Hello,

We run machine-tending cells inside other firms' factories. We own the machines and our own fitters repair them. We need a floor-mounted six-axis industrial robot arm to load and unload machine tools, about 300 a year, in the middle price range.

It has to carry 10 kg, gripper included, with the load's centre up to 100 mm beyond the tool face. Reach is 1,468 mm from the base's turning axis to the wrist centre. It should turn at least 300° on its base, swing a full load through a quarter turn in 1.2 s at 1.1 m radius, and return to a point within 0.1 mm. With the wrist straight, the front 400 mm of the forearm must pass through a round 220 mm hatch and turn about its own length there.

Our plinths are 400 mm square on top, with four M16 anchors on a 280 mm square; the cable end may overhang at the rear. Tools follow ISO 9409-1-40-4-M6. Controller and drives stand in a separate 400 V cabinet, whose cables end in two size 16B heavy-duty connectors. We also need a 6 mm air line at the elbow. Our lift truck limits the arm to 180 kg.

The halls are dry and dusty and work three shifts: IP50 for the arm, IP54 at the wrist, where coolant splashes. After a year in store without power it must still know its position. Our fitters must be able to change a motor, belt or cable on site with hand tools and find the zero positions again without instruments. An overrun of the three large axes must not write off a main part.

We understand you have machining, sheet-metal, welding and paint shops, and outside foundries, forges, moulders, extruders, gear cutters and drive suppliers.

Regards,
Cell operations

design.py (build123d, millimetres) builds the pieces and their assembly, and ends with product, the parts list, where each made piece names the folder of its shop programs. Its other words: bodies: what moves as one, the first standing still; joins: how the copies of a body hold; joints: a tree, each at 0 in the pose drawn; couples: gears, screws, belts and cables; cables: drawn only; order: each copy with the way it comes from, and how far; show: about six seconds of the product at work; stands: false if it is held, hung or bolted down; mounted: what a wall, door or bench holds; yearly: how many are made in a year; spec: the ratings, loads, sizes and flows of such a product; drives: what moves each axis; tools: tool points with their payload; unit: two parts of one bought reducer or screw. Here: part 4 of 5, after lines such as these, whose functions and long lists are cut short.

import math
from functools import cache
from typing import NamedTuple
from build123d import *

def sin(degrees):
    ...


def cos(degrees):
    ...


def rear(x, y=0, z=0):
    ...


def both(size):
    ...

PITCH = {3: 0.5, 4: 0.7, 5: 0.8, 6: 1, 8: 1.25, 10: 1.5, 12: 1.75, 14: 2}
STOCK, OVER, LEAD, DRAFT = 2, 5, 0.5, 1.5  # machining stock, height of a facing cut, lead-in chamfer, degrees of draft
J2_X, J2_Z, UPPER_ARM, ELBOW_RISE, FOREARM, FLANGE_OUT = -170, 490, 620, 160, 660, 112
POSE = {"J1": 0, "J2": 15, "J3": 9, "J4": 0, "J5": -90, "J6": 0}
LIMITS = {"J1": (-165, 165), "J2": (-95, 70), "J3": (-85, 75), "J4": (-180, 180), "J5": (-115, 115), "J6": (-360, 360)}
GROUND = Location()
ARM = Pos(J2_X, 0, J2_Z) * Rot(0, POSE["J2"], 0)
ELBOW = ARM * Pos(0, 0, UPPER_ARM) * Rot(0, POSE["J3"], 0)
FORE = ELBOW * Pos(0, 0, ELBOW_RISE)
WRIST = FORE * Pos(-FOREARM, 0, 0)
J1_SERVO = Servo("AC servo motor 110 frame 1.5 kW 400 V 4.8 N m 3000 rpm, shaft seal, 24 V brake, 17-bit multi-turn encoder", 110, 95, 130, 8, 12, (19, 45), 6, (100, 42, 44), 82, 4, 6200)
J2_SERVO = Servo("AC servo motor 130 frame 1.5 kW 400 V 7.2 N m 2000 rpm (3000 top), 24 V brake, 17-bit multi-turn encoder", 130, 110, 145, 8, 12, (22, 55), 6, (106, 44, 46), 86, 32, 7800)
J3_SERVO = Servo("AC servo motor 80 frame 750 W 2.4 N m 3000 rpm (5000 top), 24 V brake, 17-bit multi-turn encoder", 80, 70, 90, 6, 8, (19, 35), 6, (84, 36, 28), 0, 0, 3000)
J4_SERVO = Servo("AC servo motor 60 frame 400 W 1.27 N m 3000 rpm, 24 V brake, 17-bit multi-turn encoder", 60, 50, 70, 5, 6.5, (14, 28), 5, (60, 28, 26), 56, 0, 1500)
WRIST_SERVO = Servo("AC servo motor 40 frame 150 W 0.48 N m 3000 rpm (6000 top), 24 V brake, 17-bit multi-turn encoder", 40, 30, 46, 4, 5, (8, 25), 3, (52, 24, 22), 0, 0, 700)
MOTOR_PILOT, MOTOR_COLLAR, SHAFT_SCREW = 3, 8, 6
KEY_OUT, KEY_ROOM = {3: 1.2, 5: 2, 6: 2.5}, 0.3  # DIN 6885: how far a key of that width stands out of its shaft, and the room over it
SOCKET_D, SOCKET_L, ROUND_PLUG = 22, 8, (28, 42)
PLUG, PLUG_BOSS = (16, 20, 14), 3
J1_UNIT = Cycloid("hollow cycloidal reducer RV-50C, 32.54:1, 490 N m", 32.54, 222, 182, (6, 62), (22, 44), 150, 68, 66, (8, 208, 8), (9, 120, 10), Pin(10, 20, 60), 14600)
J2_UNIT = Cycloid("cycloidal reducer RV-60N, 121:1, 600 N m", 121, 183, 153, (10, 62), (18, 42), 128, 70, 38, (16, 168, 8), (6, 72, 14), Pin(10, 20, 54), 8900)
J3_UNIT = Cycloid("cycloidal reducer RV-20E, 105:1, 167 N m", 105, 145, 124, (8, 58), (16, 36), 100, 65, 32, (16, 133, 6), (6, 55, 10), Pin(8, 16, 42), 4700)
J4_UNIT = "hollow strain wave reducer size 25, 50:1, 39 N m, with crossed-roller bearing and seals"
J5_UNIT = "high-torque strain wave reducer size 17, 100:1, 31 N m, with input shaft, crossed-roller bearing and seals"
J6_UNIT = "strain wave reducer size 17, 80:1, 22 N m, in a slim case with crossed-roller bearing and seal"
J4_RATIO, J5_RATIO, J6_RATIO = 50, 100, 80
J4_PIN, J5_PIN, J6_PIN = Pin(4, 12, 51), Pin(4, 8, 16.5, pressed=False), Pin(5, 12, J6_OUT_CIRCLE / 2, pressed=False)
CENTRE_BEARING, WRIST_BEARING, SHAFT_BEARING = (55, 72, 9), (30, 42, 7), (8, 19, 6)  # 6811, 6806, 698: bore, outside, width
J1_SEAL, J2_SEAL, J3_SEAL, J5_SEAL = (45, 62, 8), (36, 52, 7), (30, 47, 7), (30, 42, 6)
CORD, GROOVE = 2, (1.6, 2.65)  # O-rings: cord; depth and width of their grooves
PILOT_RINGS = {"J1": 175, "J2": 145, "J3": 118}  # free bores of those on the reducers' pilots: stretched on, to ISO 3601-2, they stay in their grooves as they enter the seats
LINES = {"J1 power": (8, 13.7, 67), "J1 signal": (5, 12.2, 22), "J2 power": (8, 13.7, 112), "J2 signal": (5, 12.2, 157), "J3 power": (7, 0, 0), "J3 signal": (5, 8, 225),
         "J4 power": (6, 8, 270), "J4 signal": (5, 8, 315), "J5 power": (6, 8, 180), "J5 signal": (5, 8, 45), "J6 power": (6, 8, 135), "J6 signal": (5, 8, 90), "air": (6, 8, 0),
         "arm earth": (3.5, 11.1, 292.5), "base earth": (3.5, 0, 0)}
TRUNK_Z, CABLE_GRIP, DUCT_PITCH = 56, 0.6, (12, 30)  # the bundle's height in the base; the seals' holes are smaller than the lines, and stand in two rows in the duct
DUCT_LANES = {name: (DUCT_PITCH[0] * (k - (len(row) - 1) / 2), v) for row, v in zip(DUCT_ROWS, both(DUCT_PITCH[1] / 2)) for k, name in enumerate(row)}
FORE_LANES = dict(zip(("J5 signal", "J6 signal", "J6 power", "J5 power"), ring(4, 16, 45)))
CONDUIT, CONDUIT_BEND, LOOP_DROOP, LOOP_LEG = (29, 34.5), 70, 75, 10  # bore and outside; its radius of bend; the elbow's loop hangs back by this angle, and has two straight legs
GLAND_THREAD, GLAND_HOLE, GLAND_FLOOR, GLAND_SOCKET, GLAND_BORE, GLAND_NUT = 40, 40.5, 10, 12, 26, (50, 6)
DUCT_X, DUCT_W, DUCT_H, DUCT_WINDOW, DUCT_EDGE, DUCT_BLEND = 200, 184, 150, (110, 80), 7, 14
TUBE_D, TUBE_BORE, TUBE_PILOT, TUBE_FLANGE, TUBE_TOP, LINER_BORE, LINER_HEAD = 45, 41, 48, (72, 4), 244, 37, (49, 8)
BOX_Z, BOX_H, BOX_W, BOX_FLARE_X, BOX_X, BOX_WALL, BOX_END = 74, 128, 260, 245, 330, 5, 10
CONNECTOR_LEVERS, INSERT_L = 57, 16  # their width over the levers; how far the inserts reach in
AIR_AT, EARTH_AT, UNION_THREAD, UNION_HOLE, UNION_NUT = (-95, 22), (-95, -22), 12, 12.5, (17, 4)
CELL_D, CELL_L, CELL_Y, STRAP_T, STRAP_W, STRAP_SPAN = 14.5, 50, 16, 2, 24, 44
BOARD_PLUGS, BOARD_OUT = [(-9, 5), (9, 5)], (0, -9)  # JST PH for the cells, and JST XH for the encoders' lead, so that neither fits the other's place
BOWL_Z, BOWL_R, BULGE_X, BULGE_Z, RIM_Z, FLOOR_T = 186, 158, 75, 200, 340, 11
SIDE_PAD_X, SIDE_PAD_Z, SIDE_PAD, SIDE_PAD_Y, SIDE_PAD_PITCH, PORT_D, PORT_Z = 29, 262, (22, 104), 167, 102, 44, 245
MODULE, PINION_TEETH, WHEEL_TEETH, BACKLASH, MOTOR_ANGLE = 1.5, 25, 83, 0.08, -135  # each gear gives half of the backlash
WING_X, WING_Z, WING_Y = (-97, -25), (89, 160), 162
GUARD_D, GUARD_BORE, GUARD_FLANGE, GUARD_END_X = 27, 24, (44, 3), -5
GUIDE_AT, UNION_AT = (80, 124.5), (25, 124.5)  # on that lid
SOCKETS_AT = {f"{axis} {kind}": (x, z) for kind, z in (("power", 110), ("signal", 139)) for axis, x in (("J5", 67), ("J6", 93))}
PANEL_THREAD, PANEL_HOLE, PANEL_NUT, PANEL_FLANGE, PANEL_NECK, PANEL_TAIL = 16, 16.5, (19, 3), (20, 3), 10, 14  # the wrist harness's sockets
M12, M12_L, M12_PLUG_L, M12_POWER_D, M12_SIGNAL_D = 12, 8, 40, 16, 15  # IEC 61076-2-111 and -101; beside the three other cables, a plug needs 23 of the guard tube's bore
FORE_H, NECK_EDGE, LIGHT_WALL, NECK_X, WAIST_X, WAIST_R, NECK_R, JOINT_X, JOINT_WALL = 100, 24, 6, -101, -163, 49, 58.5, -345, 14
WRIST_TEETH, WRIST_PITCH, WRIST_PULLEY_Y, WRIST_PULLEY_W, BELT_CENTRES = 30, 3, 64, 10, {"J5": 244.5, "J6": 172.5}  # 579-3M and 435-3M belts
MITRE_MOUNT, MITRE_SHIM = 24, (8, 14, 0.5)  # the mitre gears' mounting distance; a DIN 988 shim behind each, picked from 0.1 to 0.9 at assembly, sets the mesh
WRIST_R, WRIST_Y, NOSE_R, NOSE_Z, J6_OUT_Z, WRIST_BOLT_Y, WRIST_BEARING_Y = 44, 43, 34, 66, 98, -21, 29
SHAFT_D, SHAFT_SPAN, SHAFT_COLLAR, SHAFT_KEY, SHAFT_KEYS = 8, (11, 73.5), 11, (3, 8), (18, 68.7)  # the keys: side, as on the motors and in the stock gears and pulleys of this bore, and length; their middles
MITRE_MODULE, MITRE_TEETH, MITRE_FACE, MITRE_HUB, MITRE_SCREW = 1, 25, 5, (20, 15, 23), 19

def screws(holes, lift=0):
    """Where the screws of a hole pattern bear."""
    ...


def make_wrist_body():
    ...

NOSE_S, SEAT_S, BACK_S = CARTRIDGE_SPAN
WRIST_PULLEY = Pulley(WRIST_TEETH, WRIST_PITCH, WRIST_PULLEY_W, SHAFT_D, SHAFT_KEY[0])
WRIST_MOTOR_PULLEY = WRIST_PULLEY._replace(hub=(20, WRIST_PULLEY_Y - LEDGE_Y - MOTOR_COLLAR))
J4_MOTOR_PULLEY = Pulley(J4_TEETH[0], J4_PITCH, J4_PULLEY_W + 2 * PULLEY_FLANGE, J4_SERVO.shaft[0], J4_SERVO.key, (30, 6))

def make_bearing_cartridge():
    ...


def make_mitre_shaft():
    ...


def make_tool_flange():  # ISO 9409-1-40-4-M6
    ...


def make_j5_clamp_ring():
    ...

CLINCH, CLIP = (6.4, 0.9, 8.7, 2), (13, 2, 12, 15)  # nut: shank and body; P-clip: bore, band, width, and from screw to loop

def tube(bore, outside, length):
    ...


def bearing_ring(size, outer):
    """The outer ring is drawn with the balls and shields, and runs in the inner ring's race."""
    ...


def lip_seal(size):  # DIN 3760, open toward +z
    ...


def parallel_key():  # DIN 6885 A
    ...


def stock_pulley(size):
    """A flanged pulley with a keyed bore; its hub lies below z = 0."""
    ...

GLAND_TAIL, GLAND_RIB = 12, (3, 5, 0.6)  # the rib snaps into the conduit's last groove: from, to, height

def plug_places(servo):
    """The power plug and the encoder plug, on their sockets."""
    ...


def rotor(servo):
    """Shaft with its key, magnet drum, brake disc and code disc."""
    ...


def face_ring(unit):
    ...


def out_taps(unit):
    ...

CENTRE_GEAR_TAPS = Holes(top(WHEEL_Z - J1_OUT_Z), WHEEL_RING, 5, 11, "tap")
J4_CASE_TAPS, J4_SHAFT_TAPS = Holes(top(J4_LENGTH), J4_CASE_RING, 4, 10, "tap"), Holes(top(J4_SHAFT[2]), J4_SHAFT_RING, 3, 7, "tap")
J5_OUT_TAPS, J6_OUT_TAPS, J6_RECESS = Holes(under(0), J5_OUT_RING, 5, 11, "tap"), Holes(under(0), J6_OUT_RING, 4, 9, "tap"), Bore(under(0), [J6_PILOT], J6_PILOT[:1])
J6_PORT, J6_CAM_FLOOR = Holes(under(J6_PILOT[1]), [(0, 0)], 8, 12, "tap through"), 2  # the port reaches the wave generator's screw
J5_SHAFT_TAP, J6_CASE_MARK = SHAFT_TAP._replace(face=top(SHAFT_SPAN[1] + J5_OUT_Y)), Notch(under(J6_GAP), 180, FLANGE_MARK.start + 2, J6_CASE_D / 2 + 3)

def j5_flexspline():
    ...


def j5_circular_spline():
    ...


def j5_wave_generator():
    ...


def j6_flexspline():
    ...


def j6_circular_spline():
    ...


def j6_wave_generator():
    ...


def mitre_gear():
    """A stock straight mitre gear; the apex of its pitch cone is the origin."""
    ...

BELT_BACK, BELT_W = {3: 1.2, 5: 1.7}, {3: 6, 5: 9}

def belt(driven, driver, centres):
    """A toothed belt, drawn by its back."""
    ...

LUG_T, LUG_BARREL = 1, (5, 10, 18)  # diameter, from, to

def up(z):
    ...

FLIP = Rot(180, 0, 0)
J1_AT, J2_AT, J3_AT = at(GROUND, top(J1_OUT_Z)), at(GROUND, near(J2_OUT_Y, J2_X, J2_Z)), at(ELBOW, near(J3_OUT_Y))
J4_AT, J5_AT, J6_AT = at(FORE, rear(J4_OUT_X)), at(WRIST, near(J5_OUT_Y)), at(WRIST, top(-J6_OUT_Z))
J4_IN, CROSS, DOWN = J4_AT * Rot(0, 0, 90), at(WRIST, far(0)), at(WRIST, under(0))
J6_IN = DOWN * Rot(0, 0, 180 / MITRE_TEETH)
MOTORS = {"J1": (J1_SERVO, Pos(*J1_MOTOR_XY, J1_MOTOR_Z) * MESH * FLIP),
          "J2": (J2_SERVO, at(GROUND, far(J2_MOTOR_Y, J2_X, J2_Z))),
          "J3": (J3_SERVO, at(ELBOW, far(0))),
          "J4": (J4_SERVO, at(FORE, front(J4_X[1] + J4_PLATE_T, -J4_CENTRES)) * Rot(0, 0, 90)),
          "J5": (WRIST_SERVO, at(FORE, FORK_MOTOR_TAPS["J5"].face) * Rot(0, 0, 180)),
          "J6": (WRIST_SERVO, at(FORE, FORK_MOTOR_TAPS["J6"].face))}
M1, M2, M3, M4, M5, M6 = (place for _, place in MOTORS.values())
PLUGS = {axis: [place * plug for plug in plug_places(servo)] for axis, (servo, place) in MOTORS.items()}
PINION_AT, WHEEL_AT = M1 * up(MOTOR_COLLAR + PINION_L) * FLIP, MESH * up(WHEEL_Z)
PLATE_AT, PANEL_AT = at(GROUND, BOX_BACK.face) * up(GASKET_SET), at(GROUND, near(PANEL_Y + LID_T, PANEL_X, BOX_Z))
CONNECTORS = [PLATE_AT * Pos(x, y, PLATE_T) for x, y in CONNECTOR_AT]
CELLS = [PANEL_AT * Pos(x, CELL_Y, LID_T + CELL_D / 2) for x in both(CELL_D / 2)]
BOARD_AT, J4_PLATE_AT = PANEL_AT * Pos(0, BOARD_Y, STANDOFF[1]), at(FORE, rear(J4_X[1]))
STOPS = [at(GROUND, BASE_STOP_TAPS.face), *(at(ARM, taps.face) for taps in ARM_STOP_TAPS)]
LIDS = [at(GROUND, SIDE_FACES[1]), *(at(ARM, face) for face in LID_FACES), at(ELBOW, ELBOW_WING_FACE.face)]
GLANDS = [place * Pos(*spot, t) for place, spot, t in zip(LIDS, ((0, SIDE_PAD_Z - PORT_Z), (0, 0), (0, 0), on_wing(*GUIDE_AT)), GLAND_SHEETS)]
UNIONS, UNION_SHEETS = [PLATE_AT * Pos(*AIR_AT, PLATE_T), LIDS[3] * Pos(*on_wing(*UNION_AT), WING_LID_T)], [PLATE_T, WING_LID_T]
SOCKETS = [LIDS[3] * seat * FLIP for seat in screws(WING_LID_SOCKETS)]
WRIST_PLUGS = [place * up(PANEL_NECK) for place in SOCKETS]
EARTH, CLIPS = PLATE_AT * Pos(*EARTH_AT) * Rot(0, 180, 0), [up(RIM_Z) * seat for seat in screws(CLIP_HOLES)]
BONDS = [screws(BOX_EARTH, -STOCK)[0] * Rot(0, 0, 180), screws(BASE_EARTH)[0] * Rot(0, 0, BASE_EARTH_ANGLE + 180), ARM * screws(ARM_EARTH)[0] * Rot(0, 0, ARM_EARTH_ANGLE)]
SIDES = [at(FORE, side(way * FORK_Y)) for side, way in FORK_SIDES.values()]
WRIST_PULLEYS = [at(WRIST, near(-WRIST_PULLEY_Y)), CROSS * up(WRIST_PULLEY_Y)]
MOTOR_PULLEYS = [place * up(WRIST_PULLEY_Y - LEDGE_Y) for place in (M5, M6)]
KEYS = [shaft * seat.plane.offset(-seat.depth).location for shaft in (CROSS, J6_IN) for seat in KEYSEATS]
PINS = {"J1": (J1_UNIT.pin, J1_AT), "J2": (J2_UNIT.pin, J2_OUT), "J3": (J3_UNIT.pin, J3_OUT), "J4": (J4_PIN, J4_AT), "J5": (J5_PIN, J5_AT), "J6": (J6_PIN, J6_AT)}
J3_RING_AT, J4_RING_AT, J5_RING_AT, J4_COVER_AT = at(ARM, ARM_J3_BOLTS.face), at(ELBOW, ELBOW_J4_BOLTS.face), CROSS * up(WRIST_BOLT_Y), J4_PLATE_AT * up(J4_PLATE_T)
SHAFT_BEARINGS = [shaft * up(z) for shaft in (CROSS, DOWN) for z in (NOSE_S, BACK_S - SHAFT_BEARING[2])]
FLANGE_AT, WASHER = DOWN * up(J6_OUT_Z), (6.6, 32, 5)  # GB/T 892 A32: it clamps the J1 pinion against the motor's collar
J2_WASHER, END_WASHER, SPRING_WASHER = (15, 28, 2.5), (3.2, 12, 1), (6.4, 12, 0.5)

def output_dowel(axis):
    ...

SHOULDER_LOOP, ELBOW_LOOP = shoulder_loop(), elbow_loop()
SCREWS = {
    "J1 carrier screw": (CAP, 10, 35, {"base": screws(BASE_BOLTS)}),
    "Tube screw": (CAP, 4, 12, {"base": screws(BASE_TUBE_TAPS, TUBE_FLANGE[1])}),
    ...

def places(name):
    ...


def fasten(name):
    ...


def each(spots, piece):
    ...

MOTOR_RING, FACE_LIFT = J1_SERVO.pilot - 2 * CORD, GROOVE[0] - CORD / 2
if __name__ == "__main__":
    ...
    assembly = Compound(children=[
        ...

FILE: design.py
        *each([M5, M6], rotor(WRIST_SERVO)),  # Wrist rotor
        *each(MOTOR_PULLEYS, stock_pulley(WRIST_MOTOR_PULLEY)),  # Wrist motor pulley
        *each(WRIST_PULLEYS, stock_pulley(WRIST_PULLEY)),  # Wrist pulley
        *each([place * up(WRIST_PULLEY_W) for place in WRIST_PULLEYS], tube(*END_WASHER)),  # Shaft end washer
        WRIST_PULLEYS[0] * up(WRIST_PULLEY_W / 2) * belt(WRIST_PULLEY, WRIST_PULLEY, BELT_CENTRES["J5"]),  # J5 belt-1
        WRIST_PULLEYS[1] * up(WRIST_PULLEY_W / 2) * belt(WRIST_PULLEY, WRIST_PULLEY, BELT_CENTRES["J6"]),  # J6 belt-1
        J5_AT * j5_circular_spline(),  # J5 circular spline-1
        J5_AT * j5_flexspline(),  # J5 flexspline-1
        J5_AT * j5_wave_generator(),  # J5 wave generator-1

        WRIST * make_wrist_body(),  # Wrist body-1
        J5_RING_AT * make_j5_clamp_ring(),  # J5 clamp ring-1
        CROSS * up(WRIST_BEARING_Y) * bearing_ring(WRIST_BEARING, True),  # Wrist bearing outer-1
        CROSS * up(WRIST_BEARING_Y) * bearing_ring(WRIST_BEARING, False),  # Wrist bearing inner-1
        CROSS * up(WRIST_BEARING_Y + WRIST_BEARING[2] + J5_SEAL[2]) * FLIP * lip_seal(J5_SEAL),  # J5 lip seal-1
        *each([CROSS, DOWN], make_bearing_cartridge()),  # Bearing cartridge
        *each(SHAFT_BEARINGS, bearing_ring(SHAFT_BEARING, True)),  # Shaft bearing outer
        *each(SHAFT_BEARINGS, bearing_ring(SHAFT_BEARING, False)),  # Shaft bearing inner
        *each([CROSS, J6_IN], make_mitre_shaft()),  # Mitre shaft
        *each(KEYS, parallel_key()),  # Shaft key
        *each([shaft * up(MITRE_MOUNT) for shaft in (CROSS, J6_IN)], tube(*MITRE_SHIM)),  # Mitre shim
        *each([CROSS, J6_IN], mitre_gear()),  # Mitre gear
        J6_AT * j6_circular_spline(),  # J6 circular spline-1
        J6_AT * j6_flexspline(),  # J6 flexspline-1
        J6_IN * up(J6_OUT_Z) * FLIP * j6_wave_generator(),  # J6 wave generator-1
        FLANGE_AT * make_tool_flange(),  # Tool flange-1

        output_dowel("J1"),  # J1 dowel-1
        output_dowel("J2"),  # J2 dowel-1
        output_dowel("J3"),  # J3 dowel-1
        output_dowel("J4"),  # J4 dowel-1
        output_dowel("J5"),  # J5 dowel-1
        output_dowel("J6"),  # J6 dowel-1

        *fasten("J1 carrier screw"),  # J1 carrier screw
        *fasten("Tube screw"),  # Tube screw
        *fasten("Belly screw"),  # Belly screw
        *fasten("Box screw"),  # Box screw
        *fasten("Plate screw"),  # Plate screw
        *fasten("Connector screw"),  # Connector screw
        *fasten("Earth screw"),  # Earth screw
        *fasten("Bond screw"),  # Bond screw
        *fasten("Drain plug"),  # Drain plug
        *fasten("Panel screw"),  # Panel screw
        *fasten("Strap screw"),  # Strap screw
        *fasten("Board screw"),  # Board screw
        *fasten("Stop screw"),  # Stop screw
        *fasten("J1 case screw"),  # J1 case screw
        *fasten("Wheel screw"),  # Wheel screw
        *fasten("Pinion screw"),  # Pinion screw
        *fasten("Large motor screw"),  # Large motor screw
        *fasten("Turret cover screw"),  # Turret cover screw
        *fasten("Clip screw"),  # Clip screw
        *fasten("Harness plate screw"),  # Harness plate screw
        *fasten("Grease plug"),  # Grease plug
        *fasten("J2 case screw"),  # J2 case screw
        *fasten("Input gear screw"),  # Input gear screw
        *fasten("Hub grease plug"),  # Hub grease plug
        *fasten("J2 carrier screw"),  # J2 carrier screw
        *fasten("J3 carrier screw"),  # J3 carrier screw
        *fasten("Lid screw"),  # Lid screw
        *fasten("Wing lid screw"),  # Wing lid screw
        *fasten("J3 case screw"),  # J3 case screw
        *fasten("J3 motor screw"),  # J3 motor screw
        *fasten("J4 case screw"),  # J4 case screw
        *fasten("J4 plate screw"),  # J4 plate screw
        *fasten("J4 motor screw"),  # J4 motor screw
        *fasten("Belt cover screw"),  # Belt cover screw
        *fasten("Hollow pulley screw"),  # Hollow pulley screw
        *fasten("J4 pulley screw"),  # J4 pulley screw
        *fasten("J4 output screw"),  # J4 output screw
        *fasten("Fork screw"),  # Fork screw
        *fasten("J5 case screw"),  # J5 case screw
        *fasten("Cartridge screw"),  # Cartridge screw
        *fasten("Wrist motor screw"),  # Wrist motor screw
        *fasten("Motor plate screw"),  # Motor plate screw
        *fasten("Cover screw"),  # Cover screw
        *fasten("Wrist pulley screw"),  # Wrist pulley screw
        *fasten("Shaft end screw"),  # Shaft end screw
        *fasten("Mitre screw"),  # Mitre screw
        *fasten("J5 output screw"),  # J5 output screw
        *fasten("Wrist grease plug"),  # Wrist grease plug
        *fasten("J6 case screw"),  # J6 case screw
        *fasten("Wave generator screw"),  # Wave generator screw
        *fasten("J6 port plug"),  # J6 port plug
        *fasten("Flange screw"),  # Flange screw
    ])


# ---------------------------------------------------------------- harness
def point(place, x=0, y=0, z=0):
    return (place * Pos(x, y, z)).position


def way(place, x=0, y=0, z=1):
    return list(point(place, x, y, z) - place.position)


BEND = 32
BASE_LOOP = [(40, 100), (-110, 80), (-100, -85), (75, -90), (84, 0)]  # one turn under the deck, which takes up J1
TRUNK = [("base", GROUND, (170, 0, TRUNK_Z), 0), *(("base", GROUND, (x, y, TRUNK_Z), 40) for x, y in BASE_LOOP), ("base", GROUND, (0, 0, TRUNK_Z), 38), ("turret", GROUND, (0, 0, 304), BEND),
         ("turret", GROUND, (SIDE_PAD_X, 110, PORT_Z), 40), *(("turret", GROUND, corner, CONDUIT_BEND) for corner in SHOULDER_LOOP[1:3]),
         ("upper arm", ARM, (0, 176, 0), BEND), ("upper arm", ARM, (0, 150, 330), 80), ("upper arm", ARM, (0, 123, 520), 80), ("upper arm", ARM, (0, 123, UPPER_ARM), BEND),
         *(("elbow", ELBOW, corner, CONDUIT_BEND) for corner in ELBOW_LOOP[-2:0:-1]), *(("elbow", ELBOW, (GUIDE_AT[0], y, GUIDE_AT[1]), 24) for y in (WING_Y - 24, 0))]
IN_TUBE, IN_HUB = len(BASE_LOOP) + 1, len(BASE_LOOP) + 5  # the corners of the trunk as far as the J1 tube, and as far as the upper arm's hub
CONTACTS = [(u, v) for v in (-30, -12, 12, 30) for u in both(7)]  # where the lines leave a connector's insert
COIL = (-125, JOINT_X + JOINT_WALL + STOCK, 32, 2)  # the wrist's cables lie coiled in the neck, and take up J4: from, to, radius, turns


def lane(radius, angle):
    """The corners of one cable that runs beside the trunk's centre line."""
    line, offset, corners = [point(link, *p) for _, link, p, _ in TRUNK], Vector(0, 0, radius * sin(angle)), []
    offset += (line[1] - line[0]).normalized().cross(Vector(0, 0, radius * cos(angle)))
    for k in range(1, len(line) - 1):
        before, after = (line[k] - line[k - 1]).normalized(), (line[k + 1] - line[k]).normalized()
        mitre = offset - before * (offset.dot(before + after) / before.dot(before + after))
        inward = after - before * after.dot(before)
        corners.append((TRUNK[k][0], line[k] + mitre, TRUNK[k][3] - (offset.dot(inward.normalized()) if inward.length > 1e-6 else 0)))
        offset = mitre - after * mitre.dot(after)
    return corners


def station(body, p, heading):
    return [body, [round(v, 2) for v in p], [round(v, 4) for v in heading.normalized()]]


def cable(d, finish, corners):
    """A cable along corners (body, point, bend radius)."""
    through = [station(corners[0][0], corners[0][1], corners[1][1] - corners[0][1])]
    for (_, a, _), (body, p, radius), (_, b, _) in zip(corners, corners[1:], corners[2:]):
        before, after = (p - a).normalized(), (b - p).normalized()
        half = before.get_angle(after) / 2
        reach = radius * sin(half) / cos(half)
        if half > 2:
            through.append(station(body, p - before * reach, before))
        if half > 25:
            through.append(station(body, p + (after - before).normalized() * (radius / cos(half) - radius), before + after))
        through.append(station(body, p + after * reach, after))
    through.append(station(corners[-1][0], corners[-1][1], corners[-1][1] - corners[-2][1]))
    return {"d": d, "finish": finish, "through": through}


def bend_of(name):
    return 3.4 * LINES[name][0]


def via(name, body, place, *points):
    """Corners of a line, given in the frame of a place."""
    return [(body, point(place, *p), bend_of(name)) for p in points]


def through_duct(name):
    """From its connector or union through the duct's seal."""
    y, z = DUCT_LANES[name]
    if name == "air":
        start = via(name, "base", UNIONS[0], (0, 0, -12), (0, 0, -40))
    else:
        fellows = [line for line in DUCT_LANES if line != "air" and ("signal" in line) == ("signal" in name)]
        start = via(name, "base", CONNECTORS["signal" in name], *((*CONTACTS[fellows.index(name)], -INSERT_L - out) for out in (0, 22)))
    return start + via(name, "base", GROUND, *((DUCT_X + x, y, BOX_Z + z) for x in (28, -22)))


def from_base(name, corners=None):
    return through_duct(name) + lane(*LINES[name][1:])[:corners]


def plug_of(name):
    return PLUGS[name[:2]]["signal" in name]


def into_end(name, body, length, out=0):
    return via(name, body, plug_of(name), (0, 0, length + (out or 1.4 * bend_of(name))), (0, 0, length))


def into_side(name, body):
    return via(name, body, plug_of(name), *((-PLUG[1] / 2 - out, 0, PLUG[2] / 2) for out in (1.05 * bend_of(name), 0)))


def turret_line(name, beside, out=0):
    """Out of the J1 tube and up through its clip, beside the other cable of its motor."""
    shared = from_base(name, IN_TUBE)
    x, y, _ = point(CLIPS[name[1] == "2"], CLIP[3] + beside, 0, CLIP[0] / 2 + CLIP[1])
    turn = (shared[-1][1].X, shared[-1][1].Y, TUBE_TOP + 30)
    return cable(LINES[name][0], "black rubber", shared + via(name, "turret", GROUND, turn, (x, y, TUBE_TOP + 40), (x, y, RIM_Z - 2)) + into_end(name, "turret", ROUND_PLUG[1], out))


def elbow_line(name, *branch):
    """Through the wing lid's gland to a motor on the elbow."""
    end = into_end(name, "elbow", PLUG[2]) if name[1] == "3" else into_side(name, "elbow")
    return cable(LINES[name][0], "black rubber", from_base(name) + via(name, "elbow", ELBOW, *branch) + end)


def coil(y, z):
    """The stations of one cable, which leaves its lane at (y, z) and comes back to it."""
    start, end, radius, turns = COIL

    def spot(share):
        r = math.hypot(y, z) + (radius - math.hypot(y, z)) * sin(180 * share) ** 2
        angle = math.degrees(math.atan2(z, y)) + 180 * turns * (1 - cos(180 * share))
        return point(FORE, start + (end - start) * share, r * cos(angle), r * sin(angle))

    return [station("forearm", spot(k / 24), spot(k / 24 + 0.001) - spot(k / 24 - 0.001)) for k in range(25)]


def wrist_lines(name):
    """As far as its socket on the wing lid; and from the plug there, through J4, the neck and the forearm's seal to its motor."""
    k, signal, (y, z), d = list(SOCKETS_AT).index(name), "signal" in name, FORE_LANES[name], LINES[name][0]
    rise = (11 if signal else 4) * (1 if name[1] == "5" else -1), 28 if signal else 32
    outer = from_base(name) + via(name, "elbow", SOCKETS[k], *((0, 0, -PANEL_TAIL - out) for out in (10, 0)))
    before = via(name, "elbow", WRIST_PLUGS[k], (0, 0, M12_PLUG_L)) + via(name, "elbow", ELBOW, (SOCKETS_AT[name][0], y, SOCKETS_AT[name][1]))
    before += via(name, "elbow", FORE, (GUARD_END_X + 35, y, z), (GUARD_END_X + 10, y, z))
    after = via(name, "forearm", FORE, (JOINT_X, y, z), (JOINT_X - 16, y, z), (JOINT_X - 43, *rise)) + into_side(name, "forearm")
    inner = cable(d, "black rubber", before)
    inner["through"] += coil(y, z) + cable(d, "black rubber", after)["through"]
    return cable(d, "black rubber", outer), inner


def earth_lead(corners, body, lug, *approach, straight=12):
    """It ends in the barrel of its lug; the corners before that are given in the lug's frame."""
    barrel, _, end = LUG_BARREL
    return cable(LINES["arm earth"][0], "green plastic", corners + via("arm earth", body, lug, *approach, *((-end - out, 0, barrel / 2) for out in (straight, 0))))


def from_earth_contact(u):
    return via("arm earth", "base", CONNECTORS[0], (u, 0, -INSERT_L), (u, 0, -INSERT_L - 34))


def lead(finish, *corners):
    return cable(1.4, finish, [("base", p, 4.4) for p in corners])


POLES = (("red plastic", -1), ("black plastic", 1))
# The harness is made and tested on a bench, and fed from the base up, large plugs first; seals, glands, rotary holders and conduits are slit, and close round it.
# The wrist's four cables are single, and their M12 plugs pass the guard tube, the hollow pulley and the belt cover one after the other, power first.
# All are robot cables for 360 degrees a metre each way, gripped with the joints at zero. They lie free between the grips, and take 150 at J1 (duct seal to clips and gland, 1.1 m),
# 220 at J2 (gland to rotary holder, 0.43 m), 180 at J3 (likewise, 0.47 m) and 280 at J4 (plugs to forearm seal, 0.65 m). Inside the upper arm they do not move.
HARNESS = [
    turret_line("J1 power", -2.5, 57), turret_line("J1 signal", 4, 68), turret_line("J2 power", 2.5), turret_line("J2 signal", -4),
    elbow_line("J3 power", (47, 104, 114), (47, 60, 88), (92, -50, 8)), elbow_line("J3 signal", (52, 106, 90), (72, 30, 74), (104, -62, 16)),
    elbow_line("J4 power", (30, 106, 110)), elbow_line("J4 signal", (42, 104, 126), (52, 0, 104)),
    *(part for name in FORE_LANES for part in wrist_lines(name)),
    cable(LINES["air"][0], "blue plastic", from_base("air", -1) + via("air", "elbow", ELBOW, (GUIDE_AT[0] - 6, WING_Y - 34, GUIDE_AT[1] + 8)) + via("air", "elbow", UNIONS[1], (0, 0, -38), (0, 0, -12))),
    *(lead(finish, point(can, x, -CELL_L / 2, 0), point(can, x, -CELL_L / 2 - 4.5, 0), point(can, x, -CELL_L / 2 - 4.5, 20), point(BOARD_AT, u + x, v, 22), point(BOARD_AT, u + x, v, 7))
      for can, (u, v) in zip(CELLS, BOARD_PLUGS) for finish, x in POLES),
    *(lead(finish, point(BOARD_AT, x, BOARD_OUT[1], 8), point(BOARD_AT, x, BOARD_OUT[1], 30), point(GROUND, 255 + x, 70, 120 + x), *(point(CONNECTORS[1], 7 + x, 30, -INSERT_L - out) for out in (20, 0)))
      for finish, x in POLES),  # with slack to draw the panel out
    earth_lead(from_earth_contact(-7), "base", EARTH, (-34, 0, 45)), earth_lead(from_earth_contact(7), "base", BONDS[0], (-30, 0, 30)),
    earth_lead(through_duct("base earth"), "base", BONDS[1], (-37, 0, 14), straight=7), earth_lead(from_base("arm earth", IN_HUB), "upper arm", BONDS[2], (-32, 0, 30)),
]


# ---------------------------------------------------------------- the product
ORANGE, BLACK, ZINC, STEEL = "#f8380f paint", "black paint", "zinc steel", "steel"
IRON, CAST_LIGHT, LIGHT, POM, NBR = "cast iron", "aluminium A356", "aluminium 6061-T6", "acetal (POM)", "rubber NBR"
CAST_TEMPER = "T6: 8 h at 540 C, water quench, 4 h at 155 C"  # the foundry treats every A356 casting so before it is machined
SHEET, PLATE_STEEL, GEAR_STEEL, C45 = "steel DC01", "mild steel S235", "case-hardening steel 16MnCr5", "steel C45"
LIGHT_SHEET, TOUGH_STEEL, TPU = "aluminium 5052-H32", "structural steel S355", "TPU"
MADE = {"Base": (IRON, ORANGE), "Turret": (IRON, ORANGE), "Connector box": (CAST_LIGHT, ORANGE), "Upper arm": (CAST_LIGHT, ORANGE), "Elbow housing": (CAST_LIGHT, ORANGE),
        "Forearm neck": (CAST_LIGHT, ORANGE), "Forearm fork": (CAST_LIGHT, ORANGE), "Side cover": (CAST_LIGHT, ORANGE), "Wrist body": (CAST_LIGHT, ORANGE),
        "J1 cable tube": (C45, STEEL), "J4 guard tube": (POM, "white plastic"), "J1 pinion": (GEAR_STEEL, STEEL), "J1 wheel": (GEAR_STEEL, STEEL),
        "J1 liner": (POM, "white plastic"), "J4 hollow pulley": (LIGHT, "aluminium"), "J3 clamp ring": (C45, STEEL), "J4 clamp ring": (C45, STEEL), "J5 clamp ring": (C45, STEEL),
        "Bearing cartridge": (C45, STEEL), "Mitre shaft": (C45, STEEL), "Tool flange": (C45, ORANGE), "Stop block": (TOUGH_STEEL, ORANGE), "Stop buffer": (TPU, "#f8380f plastic"),
        "Belly plate": (SHEET, ZINC), "Connector plate": (PLATE_STEEL, BLACK), "Battery panel": (SHEET, ORANGE), "Battery strap": ("PA12", "black plastic"), "Turret cover": (SHEET, ORANGE),
        "Harness plate": (SHEET, ORANGE), "Shoulder lid": (SHEET, ORANGE), "Elbow lid": (SHEET, ORANGE), "Wing lid": (LIGHT_SHEET, ORANGE),
        "J4 motor plate": (PLATE_STEEL, ORANGE), "J4 belt cover": (LIGHT_SHEET, ORANGE), "Wrist motor plate": (PLATE_STEEL, ZINC),
        "Plate gasket": (NBR, "black rubber"), "Cover gasket": (NBR, "black rubber"), "Battery board": ("FR4", "green plastic"),
        "Duct seal": (NBR, "black rubber"), "Forearm seal": (NBR, "black rubber")}


def thread(place, d, length, male=False, pitch=None):
    return {"male": male, "d": d, "pitch": pitch or PITCH[d], "from": list(place.position), "to": list(point(place, 0, 0, -length))}


def tapped(holes):
    return [thread(seat, holes.d, holes.depth) for seat in screws(holes)]


def bought(name, grams, finish=STEEL, material="steel", threads=()):
    return {"bought": name, "grams": round(grams, 1), "finish": finish, "material": material} | ({"threads": list(threads)} if threads else {})


def servo_pieces(label, servo):
    sockets = [[thread(place * up(SOCKET_L), SOCKET_D, SOCKET_L, True, 1)] * bool(servo.stalk) for place in plug_places(servo)]
    shaft = [thread(up(servo.shaft[1]), SHAFT_SCREW, 18)] * (servo.shaft[0] > 15)
    return {f"{label} motor": bought(servo.name, 0.55 * servo.grams, BLACK), f"{label} rotor": bought(servo.name, 0.2 * servo.grams, threads=shaft),
            f"{label} brake": bought(servo.name, 0.2 * servo.grams, BLACK, threads=sockets[0]), f"{label} encoder": bought(servo.name, 0.05 * servo.grams, BLACK, "aluminium", sockets[1])}


def cycloid_pieces(axis, unit, feed, threads=()):
    return {f"{axis} reducer case": bought(unit.name, 0.36 * unit.grams), f"{axis} reducer carrier": bought(unit.name, 0.6 * unit.grams, threads=tapped(out_taps(unit))),
            f"{axis} reducer {feed}": bought(unit.name, 0.04 * unit.grams, threads=threads),
            f"{axis} face O-ring": o_ring_piece(face_ring(unit)), f"{axis} case O-ring": o_ring_piece(PILOT_RINGS[axis])}


def wave_pieces(axis, name, grams, finish=STEEL, case=(), out=(), shaft=()):
    return {f"{axis} circular spline": bought(name, grams[0], finish, threads=case), f"{axis} flexspline": bought(name, grams[1], threads=out), f"{axis} wave generator": bought(name, grams[2], threads=shaft)}


def pulley_piece(size, grams):
    hub, length = size.hub
    name = f"flanged stock pulley HTD {size.teeth}-{size.pitch}M-{BELT_W[size.pitch]}, {size.bore} mm bore with keyway" + ", tapped hub" * bool(hub)
    return bought(name, grams, "aluminium", "aluminium", [thread(rear(hub / 2, 0, -length / 2).location, 4, (hub - size.bore) / 2 - KEY_OUT[size.key])] * bool(hub))


def o_ring_piece(bore):
    return {"bought": f"ORING {bore}x{CORD}", "material": NBR}


def seal_piece(size):
    return bought("lip seal DIN 3760 {}x{}x{} NBR".format(*size), size[1] / 4, "black rubber", NBR)


def n(name, last=None, first=1):
    """Copies of a piece: all screws of that name, or the first."""
    return [f"{name}-{k}" for k in range(first, (last or (len(places(name)) if name in SCREWS else first)) + 1)]


def ones(*names):
    return [name if name[-1].isdigit() else f"{name}-1" for name in names]


def servo_case(label, k=1):
    return [f"{label} {part}-{k}" for part in ("motor", "brake", "encoder")]

BODIES = {
    "base": ones("Base"),
    "turret": ones("Turret", "Turret cover", "Harness plate", "Conduit gland", "Gland nut", "Shoulder conduit", "Rotary sleeve", "J1 reducer case", "J1 case O-ring", "Centre bearing outer-2", "J1 lip seal", "J1 motor O-ring")
    + ones("J2 reducer case", "J2 case O-ring", "J2 lip seal") + servo_case("J1") + servo_case("J2") + n("Round plug", 2) + n("Round encoder plug", 2) + n("Clinch nut", 2) + n("Cable clip", 2),
    "J1 input": ones("J1 reducer centre gear", "J1 wheel") + n("Centre bearing inner", 2),
    "J1 rotor": ones("J1 rotor", "J1 pinion", "Pinion washer"),
    "J2 rotor": ones("J2 rotor", "J2 reducer input gear"),
    "upper arm": ones("Upper arm", "J2 reducer carrier", "J2 face O-ring", "J2 dowel", "J3 reducer carrier", "J3 face O-ring", "J3 dowel", "J3 clamp ring", "Shoulder lid", "Elbow lid", "Earth lug-4", "Bond washer-3")
    + n("Rotary holder", 2) + n("Gland nut", 3, 2) + n("Stop block", 3, 2) + n("Stop buffer", 3, 2) + n("J2 carrier washer", J2_UNIT.out_screws[0]),
    "elbow": ones("Elbow housing", "J3 reducer case", "J3 case O-ring", "J3 lip seal", "Wing lid", "Conduit gland-2", "Gland nut-4", "Elbow conduit", "Rotary sleeve-2", "Air union-2", "Union nut-2")
    + ones("J4 circular spline", "J4 clamp ring", "J4 motor plate", "J4 belt cover", "J4 belt")
    + servo_case("J3") + servo_case("J4") + n("Angle plug", 2) + n("Angle encoder plug", 2)
    + n("Wrist socket", 2) + n("Wrist encoder socket", 2) + n("Socket nut", 4) + n("Wrist plug", 2) + n("Wrist encoder plug", 2),
    "J3 rotor": ones("J3 rotor", "J3 reducer input gear"),
    "J4 input": ones("J4 wave generator", "J4 hollow pulley"),
    "J4 rotor": ones("J4 rotor", "J4 motor pulley"),
    "forearm": ones("Forearm neck", "Forearm fork", "Forearm seal", "J4 flexspline", "J4 dowel", "J4 guard tube", "J4 V-ring", "J5 circular spline", "J5 belt", "J6 belt", "Bearing cartridge", "Wrist bearing inner")
    + n("Fork dowel", 2) + n("Cover gasket", 2) + n("Side cover", 2) + n("Wrist motor plate", 2) + servo_case("Wrist") + servo_case("Wrist", 2) + n("Angle plug", 4, 3) + n("Angle encoder plug", 4, 3)
    + n("Shaft bearing outer", 2),
    "J5 input": ones("J5 wave generator", "Wrist pulley-1", "Shaft end washer-1"),
    "J5 rotor": ones("Wrist rotor-1", "Wrist motor pulley-1"),
    "wrist": ones("Wrist body", "J5 flexspline", "J5 dowel", "J5 clamp ring", "Wrist bearing outer", "J5 lip seal", "Bearing cartridge-2", "J6 circular spline") + n("Shaft bearing outer", 4, 3),
    "cross shaft": ones("Mitre shaft", "Mitre shim", "Mitre gear", "Wrist pulley-2", "Shaft end washer-2") + n("Shaft key", 2) + n("Shaft bearing inner", 2),
    "J6 rotor": ones("Wrist rotor-2", "Wrist motor pulley-2"),
    "J6 input": ones("Mitre shaft-2", "Mitre shim-2", "Mitre gear-2", "J6 wave generator") + n("Shaft key", 4, 3) + n("Shaft bearing inner", 4, 3),
    "flange": ones("Tool flange", "J6 flexspline", "J6 dowel"),
}
for screw_name, (*_, groups) in SCREWS.items():
    for copy, owner in zip(n(screw_name), [body for body, group in groups.items() for _ in group]):
        BODIES[owner].append(copy)


def hinge(name, parent, body, place, flip=1):
    joint = {"name": name, "type": "hinge", "on": parent, "moves": body, "at": list(place.position), "axis": way(place, z=flip)}
    return joint | ({"range": [limit - POSE[name] for limit in LIMITS[name]]} if name in LIMITS else {})


def put(copies, place=None, travel=60, side=1):
    """A step of assembly: the copies come in along the place's z."""
    copies = [copies] if isinstance(copies, str) else copies
    step = {"put": [copy if copy[0] == "@" else ones(copy)[0] for copy in copies]}
    return step | ({"from": way(place, z=side), "travel": travel} if place else {})


def drive_in(name, last=None, first=1):
    return put(n(name, last, first), places(name)[first - 1], SCREWS[name][2] + 10)


def group(name, *steps):
    return {"group": name, "steps": list(steps)}


def bearing(name, k):
    return [f"{name} outer-{k}", f"{name} inner-{k}"]


def servo_unit(label, k=1):
    return servo_case(label, k) + [f"{label} rotor-{k}"]


def dowel_in(axis):
    return put(f"{axis} dowel", PINS[axis][1], 20, -1)


def wave_unit(axis):
    return [f"{axis} {part}" for part in ("circular spline", "flexspline", "wave generator")]


def cycloid_unit(axis, place):
    return group(f"{axis} unit", put([f"{axis} reducer case", f"{axis} reducer carrier"]), put(f"{axis} case O-ring", place, 30), put(f"{axis} face O-ring", place, 10, -1), dowel_in(axis))


def plug_pair(kind, k):
    return [f"{kind} plug-{k}", f"{kind} encoder plug-{k}"]


def plugs(axis, kind, k):
    return put(plug_pair(kind, k), PLUGS[axis][0], 15)


def cartridge(k, place):
    """The rear bearing is pressed onto the bare shaft by its inner ring, and into the cartridge by its outer ring; the front one by both rings at once."""
    return [group(f"shaft {k}", put(f"Mitre shaft-{k}"), put(bearing("Shaft bearing", 2 * k), place, 55, -1)),
            group(f"cartridge {k}", put(f"Bearing cartridge-{k}"), put(f"@shaft {k}", place, 60), put(bearing("Shaft bearing", 2 * k - 1), place, 25, -1), put(f"Mitre shim-{k}", place, 20, -1),
                  put(n("Shaft key", 2 * k, 2 * k - 1), KEYS[2 * k - 1], 25), put(f"Mitre gear-{k}", place, 20, -1), drive_in("Mitre screw", k, k))]


def wrist_drive(k, axis):
    place = MOTORS[axis][1]
    return [group(f"{axis} drive", put(servo_unit("Wrist", k)), put(f"Wrist motor plate-{k}", place, 35), drive_in("Wrist motor screw", 2 * k, 2 * k - 1),
                  put(f"Wrist motor pulley-{k}", place, 20), drive_in("Wrist pulley screw", k, k)),
            put(f"Wrist pulley-{k}", place, 20), put(f"Shaft end washer-{k}", place, 20), drive_in("Shaft end screw", k, k), put(f"@{axis} drive", place, 130), drive_in("Motor plate screw", 4 * k, 4 * k - 3)]


def wrist_plugs(axis, k):
    """They are pushed on through the window on the other side."""
    place = MOTORS[axis][1]
    return [{"put": [copy], "path": [way(place, 4, 0, 0), way(place, 0, 0, -70)]} for copy in plug_pair("Angle", k)]


def wound(axis):  # an endless belt, slipped on with its motor slid inward
    return {"put": [f"{axis} belt-1"], "in_place": "wound"}


def union(k):
    return put(f"Air union-{k}", UNIONS[k - 1], 25), put(f"Union nut-{k}", UNIONS[k - 1], 15, -1)


def lid(name, k, holder, *steps):
    return group(name.lower(), put(name), *steps, put(holder, GLANDS[k - 1], 15), put(f"Gland nut-{k}", GLANDS[k - 1], 15, -1))


def swivel(k):
    return [f"Rotary holder-{k}", f"Rotary sleeve-{k}"]


def bond(k):
    return put(f"Earth lug-{k + 1}", BONDS[k - 1], 120), put(f"Bond washer-{k}", BONDS[k - 1], 120), drive_in("Bond screw", k, k)


ORDER = [
    put("Base"), drive_in("Drain plug"), put("Stop block", STOPS[0], 30), drive_in("Stop screw", 2), put("Stop buffer", STOPS[0], 30),
    group("centre gear", put("J1 reducer centre gear"), put("J1 wheel", GROUND, 40), drive_in("Wheel screw"), put(bearing("Centre bearing", 1), GROUND, 20, -1), put(bearing("Centre bearing", 2), GROUND, 20)),
    cycloid_unit("J1", J1_AT),
    group("turret", put("Turret"), put("J1 lip seal", GROUND, 90, -1), put("@centre gear", GROUND, 80, -1), put("@J1 unit", GROUND, 60, -1), drive_in("J1 case screw"),
          *(drive_in("Grease plug", k, k) for k in (1, 2, 3))),
    put("@turret", GROUND, 100), drive_in("J1 carrier screw"),
    group("cable tube", put("J1 cable tube"), put("Tube O-ring", GROUND, 150)), put("@cable tube", GROUND, 250, -1), drive_in("Tube screw"), put("J1 liner", GROUND, 260), *bond(2),
    group("J1 drive", put(servo_unit("J1")), put("J1 pinion", M1, 50), put("Pinion washer", M1, 10), drive_in("Pinion screw")),
    put("J1 motor O-ring", M1, 10, -1), put("@J1 drive", M1, 170, -1), drive_in("Large motor screw", 4), plugs("J1", "Round", 1),
    cycloid_unit("J2", J2_AT), put("J2 lip seal", M2, 30, -1), put("@J2 unit", M2, 80), drive_in("J2 case screw"),
    group("J2 drive", put(servo_unit("J2")), put("J2 reducer input gear", M2, 60), drive_in("Input gear screw", 1)),
    put("@J2 drive", M2, 100, -1), drive_in("Large motor screw", 8, 5), plugs("J2", "Round", 2),
    group("upper arm", put("Upper arm"), put(n("Stop block", 3, 2), STOPS[1], 30), drive_in("Stop screw", 6, 3), put(n("Stop buffer", 3, 2), STOPS[1], 30), drive_in("Hub grease plug")),
    put("@upper arm", M2, 60), put(n("J2 carrier washer", J2_UNIT.out_screws[0]), LIDS[1], 90), drive_in("J2 carrier screw"), *bond(3),

    *cartridge(1, CROSS), *cartridge(2, DOWN), group("J4 unit", put(wave_unit("J4")), dowel_in("J4")),
    group("wrist", put("Wrist body"), put(bearing("Wrist bearing", 1), CROSS, 25), put("J5 lip seal", CROSS, 15), drive_in("Wrist grease plug", 1), drive_in("Wrist grease plug", 2, 2)),
    group("forearm", put("Forearm fork"), put(n("Fork dowel", 2), J4_AT, 20), put("@wrist", J4_AT, 120, -1), put("J5 dowel", J5_AT, 50), put(wave_unit("J5"), J5_AT, 60), drive_in("J5 case screw"),
          put("J5 clamp ring", CROSS, 90), drive_in("J5 output screw"),
          put("@cartridge 2", DOWN, 70), drive_in("Cartridge screw", 8, 5), put(wave_unit("J6"), DOWN, 30), drive_in("J6 case screw"), drive_in("Wave generator screw"), drive_in("J6 port plug"),
          dowel_in("J6"), put("Tool flange", DOWN, 20), drive_in("Flange screw"),
          put("@cartridge 1", CROSS, 70), drive_in("Cartridge screw", 4), *wrist_drive(1, "J5"), *wrist_drive(2, "J6"), *wrist_plugs("J5", 3), *wrist_plugs("J6", 4), wound("J5"), wound("J6"),
          put("Forearm seal", J4_AT, 20), put("Forearm neck", J4_AT, 30), drive_in("Fork screw"), put("J4 guard tube", J4_AT, 20), put("@J4 unit", J4_AT, 110), drive_in("J4 output screw")),
    cycloid_unit("J3", J3_AT),
    group("J3 drive", put(servo_unit("J3")), put("J3 reducer input gear", M3, 45), drive_in("Input gear screw", 2, 2)),
    group("elbow", put("Elbow housing"), put("J3 lip seal", M3, 70, -1), drive_in("Grease plug", 5, 4), put("@J3 unit", M3, 70), drive_in("J3 case screw"),
          put("@J3 drive", M3, 110, -1), drive_in("J3 motor screw"), plugs("J3", "Angle", 1)),
    put("@elbow", M3, 60, -1), put("J3 clamp ring", LIDS[2], 90), drive_in("J3 carrier screw"),
    put("@forearm", J4_AT, 110, -1), put("J4 clamp ring", J4_AT, 50), drive_in("J4 case screw"), put("J4 hollow pulley", J4_AT, 40), drive_in("Hollow pulley screw"),
    group("J4 drive", put(servo_unit("J4")), put("J4 motor plate", M4, 40), drive_in("J4 motor screw"), put("J4 motor pulley", M4, 30), drive_in("J4 pulley screw"), plugs("J4", "Angle", 2)),
    put("@J4 drive", J4_AT, 60), wound("J4"), drive_in("J4 plate screw"), put("J4 belt cover", J4_AT, 130), drive_in("Belt cover screw"), put("J4 V-ring", J4_AT, 20),

    *(step for k in (1, 2) for step in (put(f"Cover gasket-{k}", SIDES[k - 1], 30), put(f"Side cover-{k}", SIDES[k - 1], 30), drive_in("Cover screw", 8 * k, 8 * k - 7))),
    lid("Harness plate", 1, "Conduit gland-1"), put("@harness plate", LIDS[0], 20), drive_in("Harness plate screw"),
    lid("Shoulder lid", 2, swivel(1)), put("@shoulder lid", LIDS[1], 20), drive_in("Lid screw", 4),
    lid("Elbow lid", 3, swivel(2)), put("@elbow lid", LIDS[2], 20), drive_in("Lid screw", 8, 5),
    lid("Wing lid", 4, "Conduit gland-2", *union(2), put(n("Wrist socket", 2) + n("Wrist encoder socket", 2), LIDS[3], 20), put(n("Socket nut", 4), SOCKETS[0], 20)),
    put("@wing lid", LIDS[3], 110), drive_in("Wing lid screw"), put(n("Wrist plug", 2) + n("Wrist encoder plug", 2), SOCKETS[0], 15), put(["Shoulder conduit", "Elbow conduit"], LIDS[3], 30),
    group("turret cover", put("Turret cover"), put(n("Clinch nut", 2), CLIPS[0], 10, -1), put(n("Cable clip", 2), CLIPS[0], 10), drive_in("Clip screw")),
    put("@turret cover", GROUND, 45), drive_in("Turret cover screw"), put("Belly plate", GROUND, 30, -1), drive_in("Belly screw"),
    put("Duct seal", PLATE_AT, 20), put("Connector box", PLATE_AT, 40), drive_in("Box screw"), *bond(1),
    group("connectors", put("Connector plate"), put(["Power connector", "Signal connector"], PLATE_AT, 30), drive_in("Connector screw"), *union(1),
          drive_in("Earth screw"), put("Earth lug", EARTH, 20), put("Earth nut", EARTH, 20)),
    put("Plate gasket", PLATE_AT, 20), put("@connectors", PLATE_AT, 40), drive_in("Plate screw"),
    group("batteries", put("Battery panel"), put(n("Standoff", 2), PANEL_AT, 15, -1), put("Battery board", PANEL_AT, 20), drive_in("Board screw"),
          put("Encoder cell-1", PANEL_AT, 20), put("Encoder cell-2", PANEL_AT, 20), put("Battery strap", PANEL_AT, 25), drive_in("Strap screw")),
    put("@batteries", PANEL_AT, 40, -1), drive_in("Panel screw"),
]

# The centre bearings' outer rings and the wrist bearing's inner ring slide, so that no ball carries a pressing force.
# The shaft bearings' inner rings sit on a j5 fit, drawn size on size, and the angle plugs also latch in their sockets
PRESSED = [("Centre bearing inner-1", "J1 reducer centre gear"), ("Centre bearing inner-2", "J1 reducer centre gear"),
           ("J1 lip seal", "Turret"), ("J2 lip seal", "Turret"), ("J3 lip seal", "Elbow housing"), ("J5 lip seal", "Wrist body"), ("Wrist bearing outer", "Wrist body"), ("J1 liner", "J1 cable tube"), ("J4 V-ring", "J4 guard tube"),
           *((f"{axis} dowel", f"{axis} {'reducer carrier' if axis < 'J4' else 'flexspline'}") for axis, (pin, _) in PINS.items() if pin.pressed), *zip(n("Stop buffer", 3), n("Stop block", 3)),
           *((f"Shaft bearing {part}-{k}", f"{seat}-{(k + 1) // 2}") for k in range(1, 5) for part, seat in (("outer", "Bearing cartridge"), ("inner", "Mitre shaft"))),
           *((copy, "Forearm fork") for copy in n("Fork dowel", 2)), *((copy, "Battery panel") for copy in n("Standoff", 2)), *((copy, "Turret cover") for copy in n("Clinch nut", 2)),
           *zip(n("Angle plug", 4), ("J3 brake", "J4 motor", *n("Wrist brake", 2))), *zip(n("Angle encoder plug", 4), ("J3 encoder", "J4 encoder", *n("Wrist encoder", 2)))]

COUPLING_NUT, SOCKET_NECK = thread(up(SOCKET_L + 2), SOCKET_D, SOCKET_L + 2, pitch=1), thread(up(PANEL_NECK), PANEL_THREAD, PANEL_NECK, True, 1.5)
GLAND_SCREW = thread(GROUND, GLAND_THREAD, GLAND_TAIL, True, 1.5)
HOLDER = "split rotary conduit holder M40 x 1.5 for NW 29, with a turning acetal sleeve and a rubber strain-relief insert"

product = {
    "name": "Six-axis industrial robot arm, 10 kg, 1,468 mm",
    "yearly": 300,
    "pieces": {
        **{name: {"folder": name.lower().replace(" ", "_"), "material": material, "finish": finish} for name, (material, finish) in MADE.items()},
        **{name: {"bought": f"{standard} M{d}x{length}", "finish": "blackened steel"} for name, (standard, d, length, _) in SCREWS.items()},
        **servo_pieces("J1", J1_SERVO), **servo_pieces("J2", J2_SERVO), **servo_pieces("J3", J3_SERVO), **servo_pieces("J4", J4_SERVO), **servo_pieces("Wrist", WRIST_SERVO),
        **cycloid_pieces("J1", J1_UNIT, "centre gear", tapped(CENTRE_GEAR_TAPS)), **cycloid_pieces("J2", J2_UNIT, "input gear"), **cycloid_pieces("J3", J3_UNIT, "input gear"),
        **wave_pieces("J4", J4_UNIT, (650, 880, 370), case=tapped(J4_CASE_TAPS), shaft=tapped(J4_SHAFT_TAPS)), **wave_pieces("J5", J5_UNIT, (450, 200, 90), out=tapped(J5_OUT_TAPS), shaft=tapped(J5_SHAFT_TAP)),
        **wave_pieces("J6", J6_UNIT, (350, 170, 60), ORANGE, out=tapped(J6_OUT_TAPS) + tapped(J6_PORT)),
        **{f"{axis} dowel": {"bought": f"ISO2338 {pin.d}x{pin.length}"} for axis, (pin, _) in PINS.items() if axis != "J6"},
        "J6 dowel": bought(f"hardened dowel pin ISO 8734 A {J6_PIN.d}x{J6_PIN.length}", 1.8),
        "J4 motor pulley": pulley_piece(J4_MOTOR_PULLEY, 62), "Wrist motor pulley": pulley_piece(WRIST_MOTOR_PULLEY, 20), "Wrist pulley": pulley_piece(WRIST_PULLEY, 16),
        "Shaft key": bought("parallel key DIN 6885 A {0}x{0}x{1}".format(*SHAFT_KEY), 0.5), "Shaft end washer": bought("penny washer M3, 3.2 x 12 x 1", 0.8, ZINC),
        "J4 V-ring": bought("V-ring seal V-28A NBR", 2, "black rubber", NBR),
        "Centre bearing outer": bought("ball bearing 6811, 55x72x9", 55), "Centre bearing inner": bought("ball bearing 6811, 55x72x9", 28),
        "Wrist bearing outer": bought("ball bearing 6806-2RS, 30x42x7", 17), "Wrist bearing inner": bought("ball bearing 6806-2RS, 30x42x7", 9),
        "Shaft bearing outer": {"bought": "BEARING 698"}, "Shaft bearing inner": {"bought": "BEARING 698"},  # sealed on both sides
        "J1 lip seal": seal_piece(J1_SEAL), "J2 lip seal": seal_piece(J2_SEAL), "J3 lip seal": seal_piece(J3_SEAL), "J5 lip seal": seal_piece(J5_SEAL),
        "Tube O-ring": o_ring_piece(TUBE_PILOT), "J1 motor O-ring": o_ring_piece(MOTOR_RING),
        "Mitre shim": bought("shim ring DIN 988 {}x{}x{}, thickness picked at assembly".format(*MITRE_SHIM), 0.4),
        "Mitre gear": bought("stock mitre gear, module 1, 25 teeth, hardened, 8 mm bore with keyway", 26,
                             threads=[thread(rear(MITRE_HUB[0] / 2, 0, MITRE_SCREW).location, 4, (MITRE_HUB[0] - SHAFT_D) / 2 - KEY_OUT[SHAFT_KEY[0]])]),
        "J4 belt": bought("toothed belt HTD 305-5M-9", 10, "black rubber", "rubber"), "J5 belt": bought("toothed belt HTD 579-3M-6", 9, "black rubber", "rubber"), "J6 belt": bought("toothed belt HTD 435-3M-6", 7, "black rubber", "rubber"),
        "Round plug": bought("keyed round servo power plug, 5 poles and earth, 630 V 20 A, with coupling nut and cord grip", 70, "black plastic", "zinc", [COUPLING_NUT]),
        "Round encoder plug": bought("keyed round encoder plug, 7 poles, 60 V 5 A, with coupling nut and cord grip", 70, "black plastic", "zinc", [COUPLING_NUT]),
        "Angle plug": bought("keyed angle servo power plug, 5 poles and earth, 250 V 15 A", 8, "black plastic", "PA6"),
        "Angle encoder plug": bought("keyed angle encoder plug, 7 poles, 30 V 1 A", 8, "black plastic", "PA6"),
        "Wrist socket": bought("M12 panel socket, M-coded, female, 5 poles and earth, 630 V 8 A, rear-mounted, M16 x 1.5", 22, "nickel", "brass",
                               [SOCKET_NECK, thread(up(PANEL_NECK), M12, M12_L, pitch=1)]),
        "Wrist encoder socket": bought("M12 panel socket, A-coded, male, 8 poles, screened, 30 V 2 A, rear-mounted, M16 x 1.5", 22, "nickel", "brass",
                                       [SOCKET_NECK, thread(up(PANEL_NECK + M12_L - 1), M12, M12_L - 1, True, 1)]),
        "Wrist plug": bought("moulded M12 plug, M-coded, male, 5 poles and earth, 630 V 8 A", 18, "black plastic", TPU, [thread(GROUND, M12, M12_L - 1, True, 1)]),
        "Wrist encoder plug": bought("moulded M12 plug, A-coded, female, 8 poles, screened, 30 V 2 A", 15, "black plastic", TPU, [thread(up(M12_L), M12, M12_L, pitch=1)]),
        "Socket nut": bought("lock nut M16 x 1.5", 3, "nickel", "brass", [thread(up(PANEL_NUT[1]), PANEL_THREAD, PANEL_NUT[1], pitch=1.5)]),
        "Power connector": bought("heavy-duty connector 16B, bulkhead housing, 40 poles and earth, 500 V 16 A", 260, "grey paint", "aluminium"),
        "Signal connector": bought("heavy-duty connector 16B, bulkhead housing, 72 poles and earth, 250 V 10 A", 250, "grey paint", "aluminium"),
        "Air union": bought("push-in bulkhead union for 6 mm tube, M12 x 1, 10 bar", 20, "nickel", "brass", [thread(GROUND, UNION_THREAD, 12, True, 1)]),
        "Union nut": bought("lock nut M12 x 1", 4.5, "nickel", "brass", [thread(up(UNION_NUT[1]), UNION_THREAD, UNION_NUT[1], pitch=1)]),
        "Encoder cell": bought("lithium thionyl chloride primary cell ER14505, 3.6 V 2.4 Ah, with leads and plug", 19, "blue plastic"),
        "Conduit gland": bought("split conduit gland M40 x 1.5 for NW 29, with a rubber strain-relief insert", 45, "black plastic", "PA6", [GLAND_SCREW]),
        "Rotary holder": bought(HOLDER, 50, "black plastic", "PA6", [GLAND_SCREW]), "Rotary sleeve": bought(HOLDER, 12, "black plastic", POM),
        "Gland nut": bought("lock nut M40 x 1.5", 6, "black plastic", "PA6", [thread(up(GLAND_NUT[1]), GLAND_THREAD, GLAND_NUT[1], pitch=1.5)]),
        **{f"{joint} conduit": bought(f"slit corrugated polyurethane robot conduit NW 29, {length} mm long", 0.14 * length, "black plastic", TPU) for joint, length in (("Shoulder", 430), ("Elbow", 470))},
        "Cable clip": bought("rubber-lined cable clamp DIN 3016, 13 x 12", 7, ZINC), "Clinch nut": {"bought": "CLINCH M5"},
        "Earth lug": bought("crimp ring terminal DIN 46234, M6, 2.5 mm2", 2, "tin", "copper"), "Earth nut": {"bought": "ISO7040 M6"}, "Bond washer": {"bought": "DIN137 M6"},
        "J2 carrier washer": bought("hardened washer ISO 7089 M14, 300 HV", 8.6, "blackened steel"),
        "Pinion washer": bought("shaft end washer GB/T 892 A32, 6.6 x 32 x 5, C45", 30, "blackened steel"), "Standoff": {"bought": "STANDOFF M3x8"}, "Fork dowel": {"bought": "ISO2338 6x16"},
    },
    "bodies": BODIES,
    "joins": [[*ones(*pair), "press"] for pair in PRESSED] + [[f"{joint} conduit-1", f"{end}-{k}", "snap"] for k, joint in enumerate(("Shoulder", "Elbow"), 1) for end in ("Conduit gland", "Rotary sleeve")],
    # The ranges are the controller's. Hard stops that bend back it up at both ends of J1, J2 and J3; the pockets take their blow, and the screws hold the blocks down.
    # Each link is centred on its reducer by a spigot and clocked by a dowel in a radial slot, and each joint has a pair of notches that line up at zero.
    "joints": [
        hinge("J1", "base", "turret", J1_AT), hinge("J2", "turret", "upper arm", J2_AT, -1), hinge("J3", "upper arm", "elbow", J3_AT, -1),
        hinge("J4", "elbow", "forearm", J4_AT, -1), hinge("J5", "forearm", "wrist", J5_AT, -1), hinge("J6", "wrist", "flange", FLANGE_AT),
        hinge("J1 input", "turret", "J1 input", WHEEL_AT), hinge("J1 rotor", "turret", "J1 rotor", M1, -1), hinge("J2 rotor", "turret", "J2 rotor", M2), hinge("J3 rotor", "elbow", "J3 rotor", M3),
        hinge("J4 input", "elbow", "J4 input", J4_AT, -1), hinge("J4 rotor", "elbow", "J4 rotor", M4), hinge("J5 input", "forearm", "J5 input", J5_AT, -1), hinge("J5 rotor", "forearm", "J5 rotor", M5, -1),
        hinge("J6 input", "wrist", "J6 input", DOWN * up(SEAT_S)), hinge("cross shaft", "wrist", "cross shaft", CROSS * up(SEAT_S)), hinge("J6 rotor", "forearm", "J6 rotor", M6),
    ],
    "couples": [
        {"follows": "J1 input", "drive": "J1", "ratio": -J1_UNIT.ratio, "between": ones("J1 reducer centre gear", "J1 reducer carrier"), "unit": True},
        {"follows": "J1 rotor", "drive": "J1 input", "ratio": -WHEEL_TEETH / PINION_TEETH, "between": ones("J1 pinion", "J1 wheel")},
        {"follows": "J2 rotor", "drive": "J2", "ratio": J2_UNIT.ratio, "between": ones("J2 reducer input gear", "J2 reducer carrier"), "unit": True},
        {"follows": "J3 rotor", "drive": "J3", "ratio": -J3_UNIT.ratio, "between": ones("J3 reducer input gear", "J3 reducer carrier"), "unit": True},
        {"follows": "J4 input", "drive": "J4", "ratio": -J4_RATIO, "between": ones("J4 wave generator", "J4 flexspline"), "unit": True},
        {"follows": "J4 rotor", "drive": "J4 input", "between": ones("J4 motor pulley", "J4 hollow pulley"), "belt": "J4 belt-1"},
        {"follows": "J5 input", "drive": "J5", "ratio": -J5_RATIO, "between": ones("J5 wave generator", "J5 flexspline"), "unit": True},
        {"follows": "J5 rotor", "drive": "J5 input", "between": ones("Wrist motor pulley-1", "Wrist pulley-1"), "belt": "J5 belt-1"},
        {"follows": "J6 input", "drive": "J6", "ratio": -J6_RATIO, "between": ones("J6 wave generator", "J6 flexspline"), "unit": True},
        {"follows": "cross shaft", "drive": "J6 input", "ratio": -1, "between": n("Mitre gear", 2)},
        {"follows": "J6 rotor", "drive": "cross shaft", "between": ones("Wrist motor pulley-2", "Wrist pulley-2"), "belt": "J6 belt-1"},
    ],
    # Rated torque: the lesser of the reducer's rating and motor x ratio x efficiency (0.8 cycloidal, 0.7 strain wave). Peak: the reducer's limit.
    "drives": [
        {"joint": "J1", "by": ones("J1 motor", "J1 rotor"), "rated": 410, "peak": 1225, "speed": 163, "brake": True},
        {"joint": "J2", "by": ones("J2 motor", "J2 rotor"), "rated": 600, "peak": 1500, "speed": 148, "brake": True},
        {"joint": "J3", "by": ones("J3 motor", "J3 rotor"), "rated": 167, "peak": 412, "speed": 223, "brake": True},
        {"joint": "J4", "by": ones("J4 motor", "J4 rotor"), "rated": 39, "peak": 98, "speed": 250, "brake": True},
        {"joint": "J5", "by": ones("Wrist motor-1", "Wrist rotor-1"), "rated": 31, "peak": 70, "speed": 270, "brake": True},
        {"joint": "J6", "by": ones("Wrist motor-2", "Wrist rotor-2"), "rated": 22, "peak": 43, "speed": 337, "brake": True, "with": "J5"},
    ],
    # Load diagram: 10 kg with its centre within 100 mm of the flange; further out, the load falls in proportion. Held at full reach, that asks 414 N m of J2, 150 of J3 and 21.6 of J5.
    # Over a cycle half spent in ramps to top speed, of 0.4, 0.5 and 0.2 s, they carry 466, 163 and 23 N m rms; lifting the level tool at 1 g asks 43 of J5.
    # Beyond 1,200 mm of reach the controller lengthens the ramps, and it trips a drive whose mean torque over a cycle passes the rating.
    "tools": [{"on": "Tool flange-1", "at": list(point(DOWN, 0, 0, FLANGE_OUT)), "payload_kg": 10}],
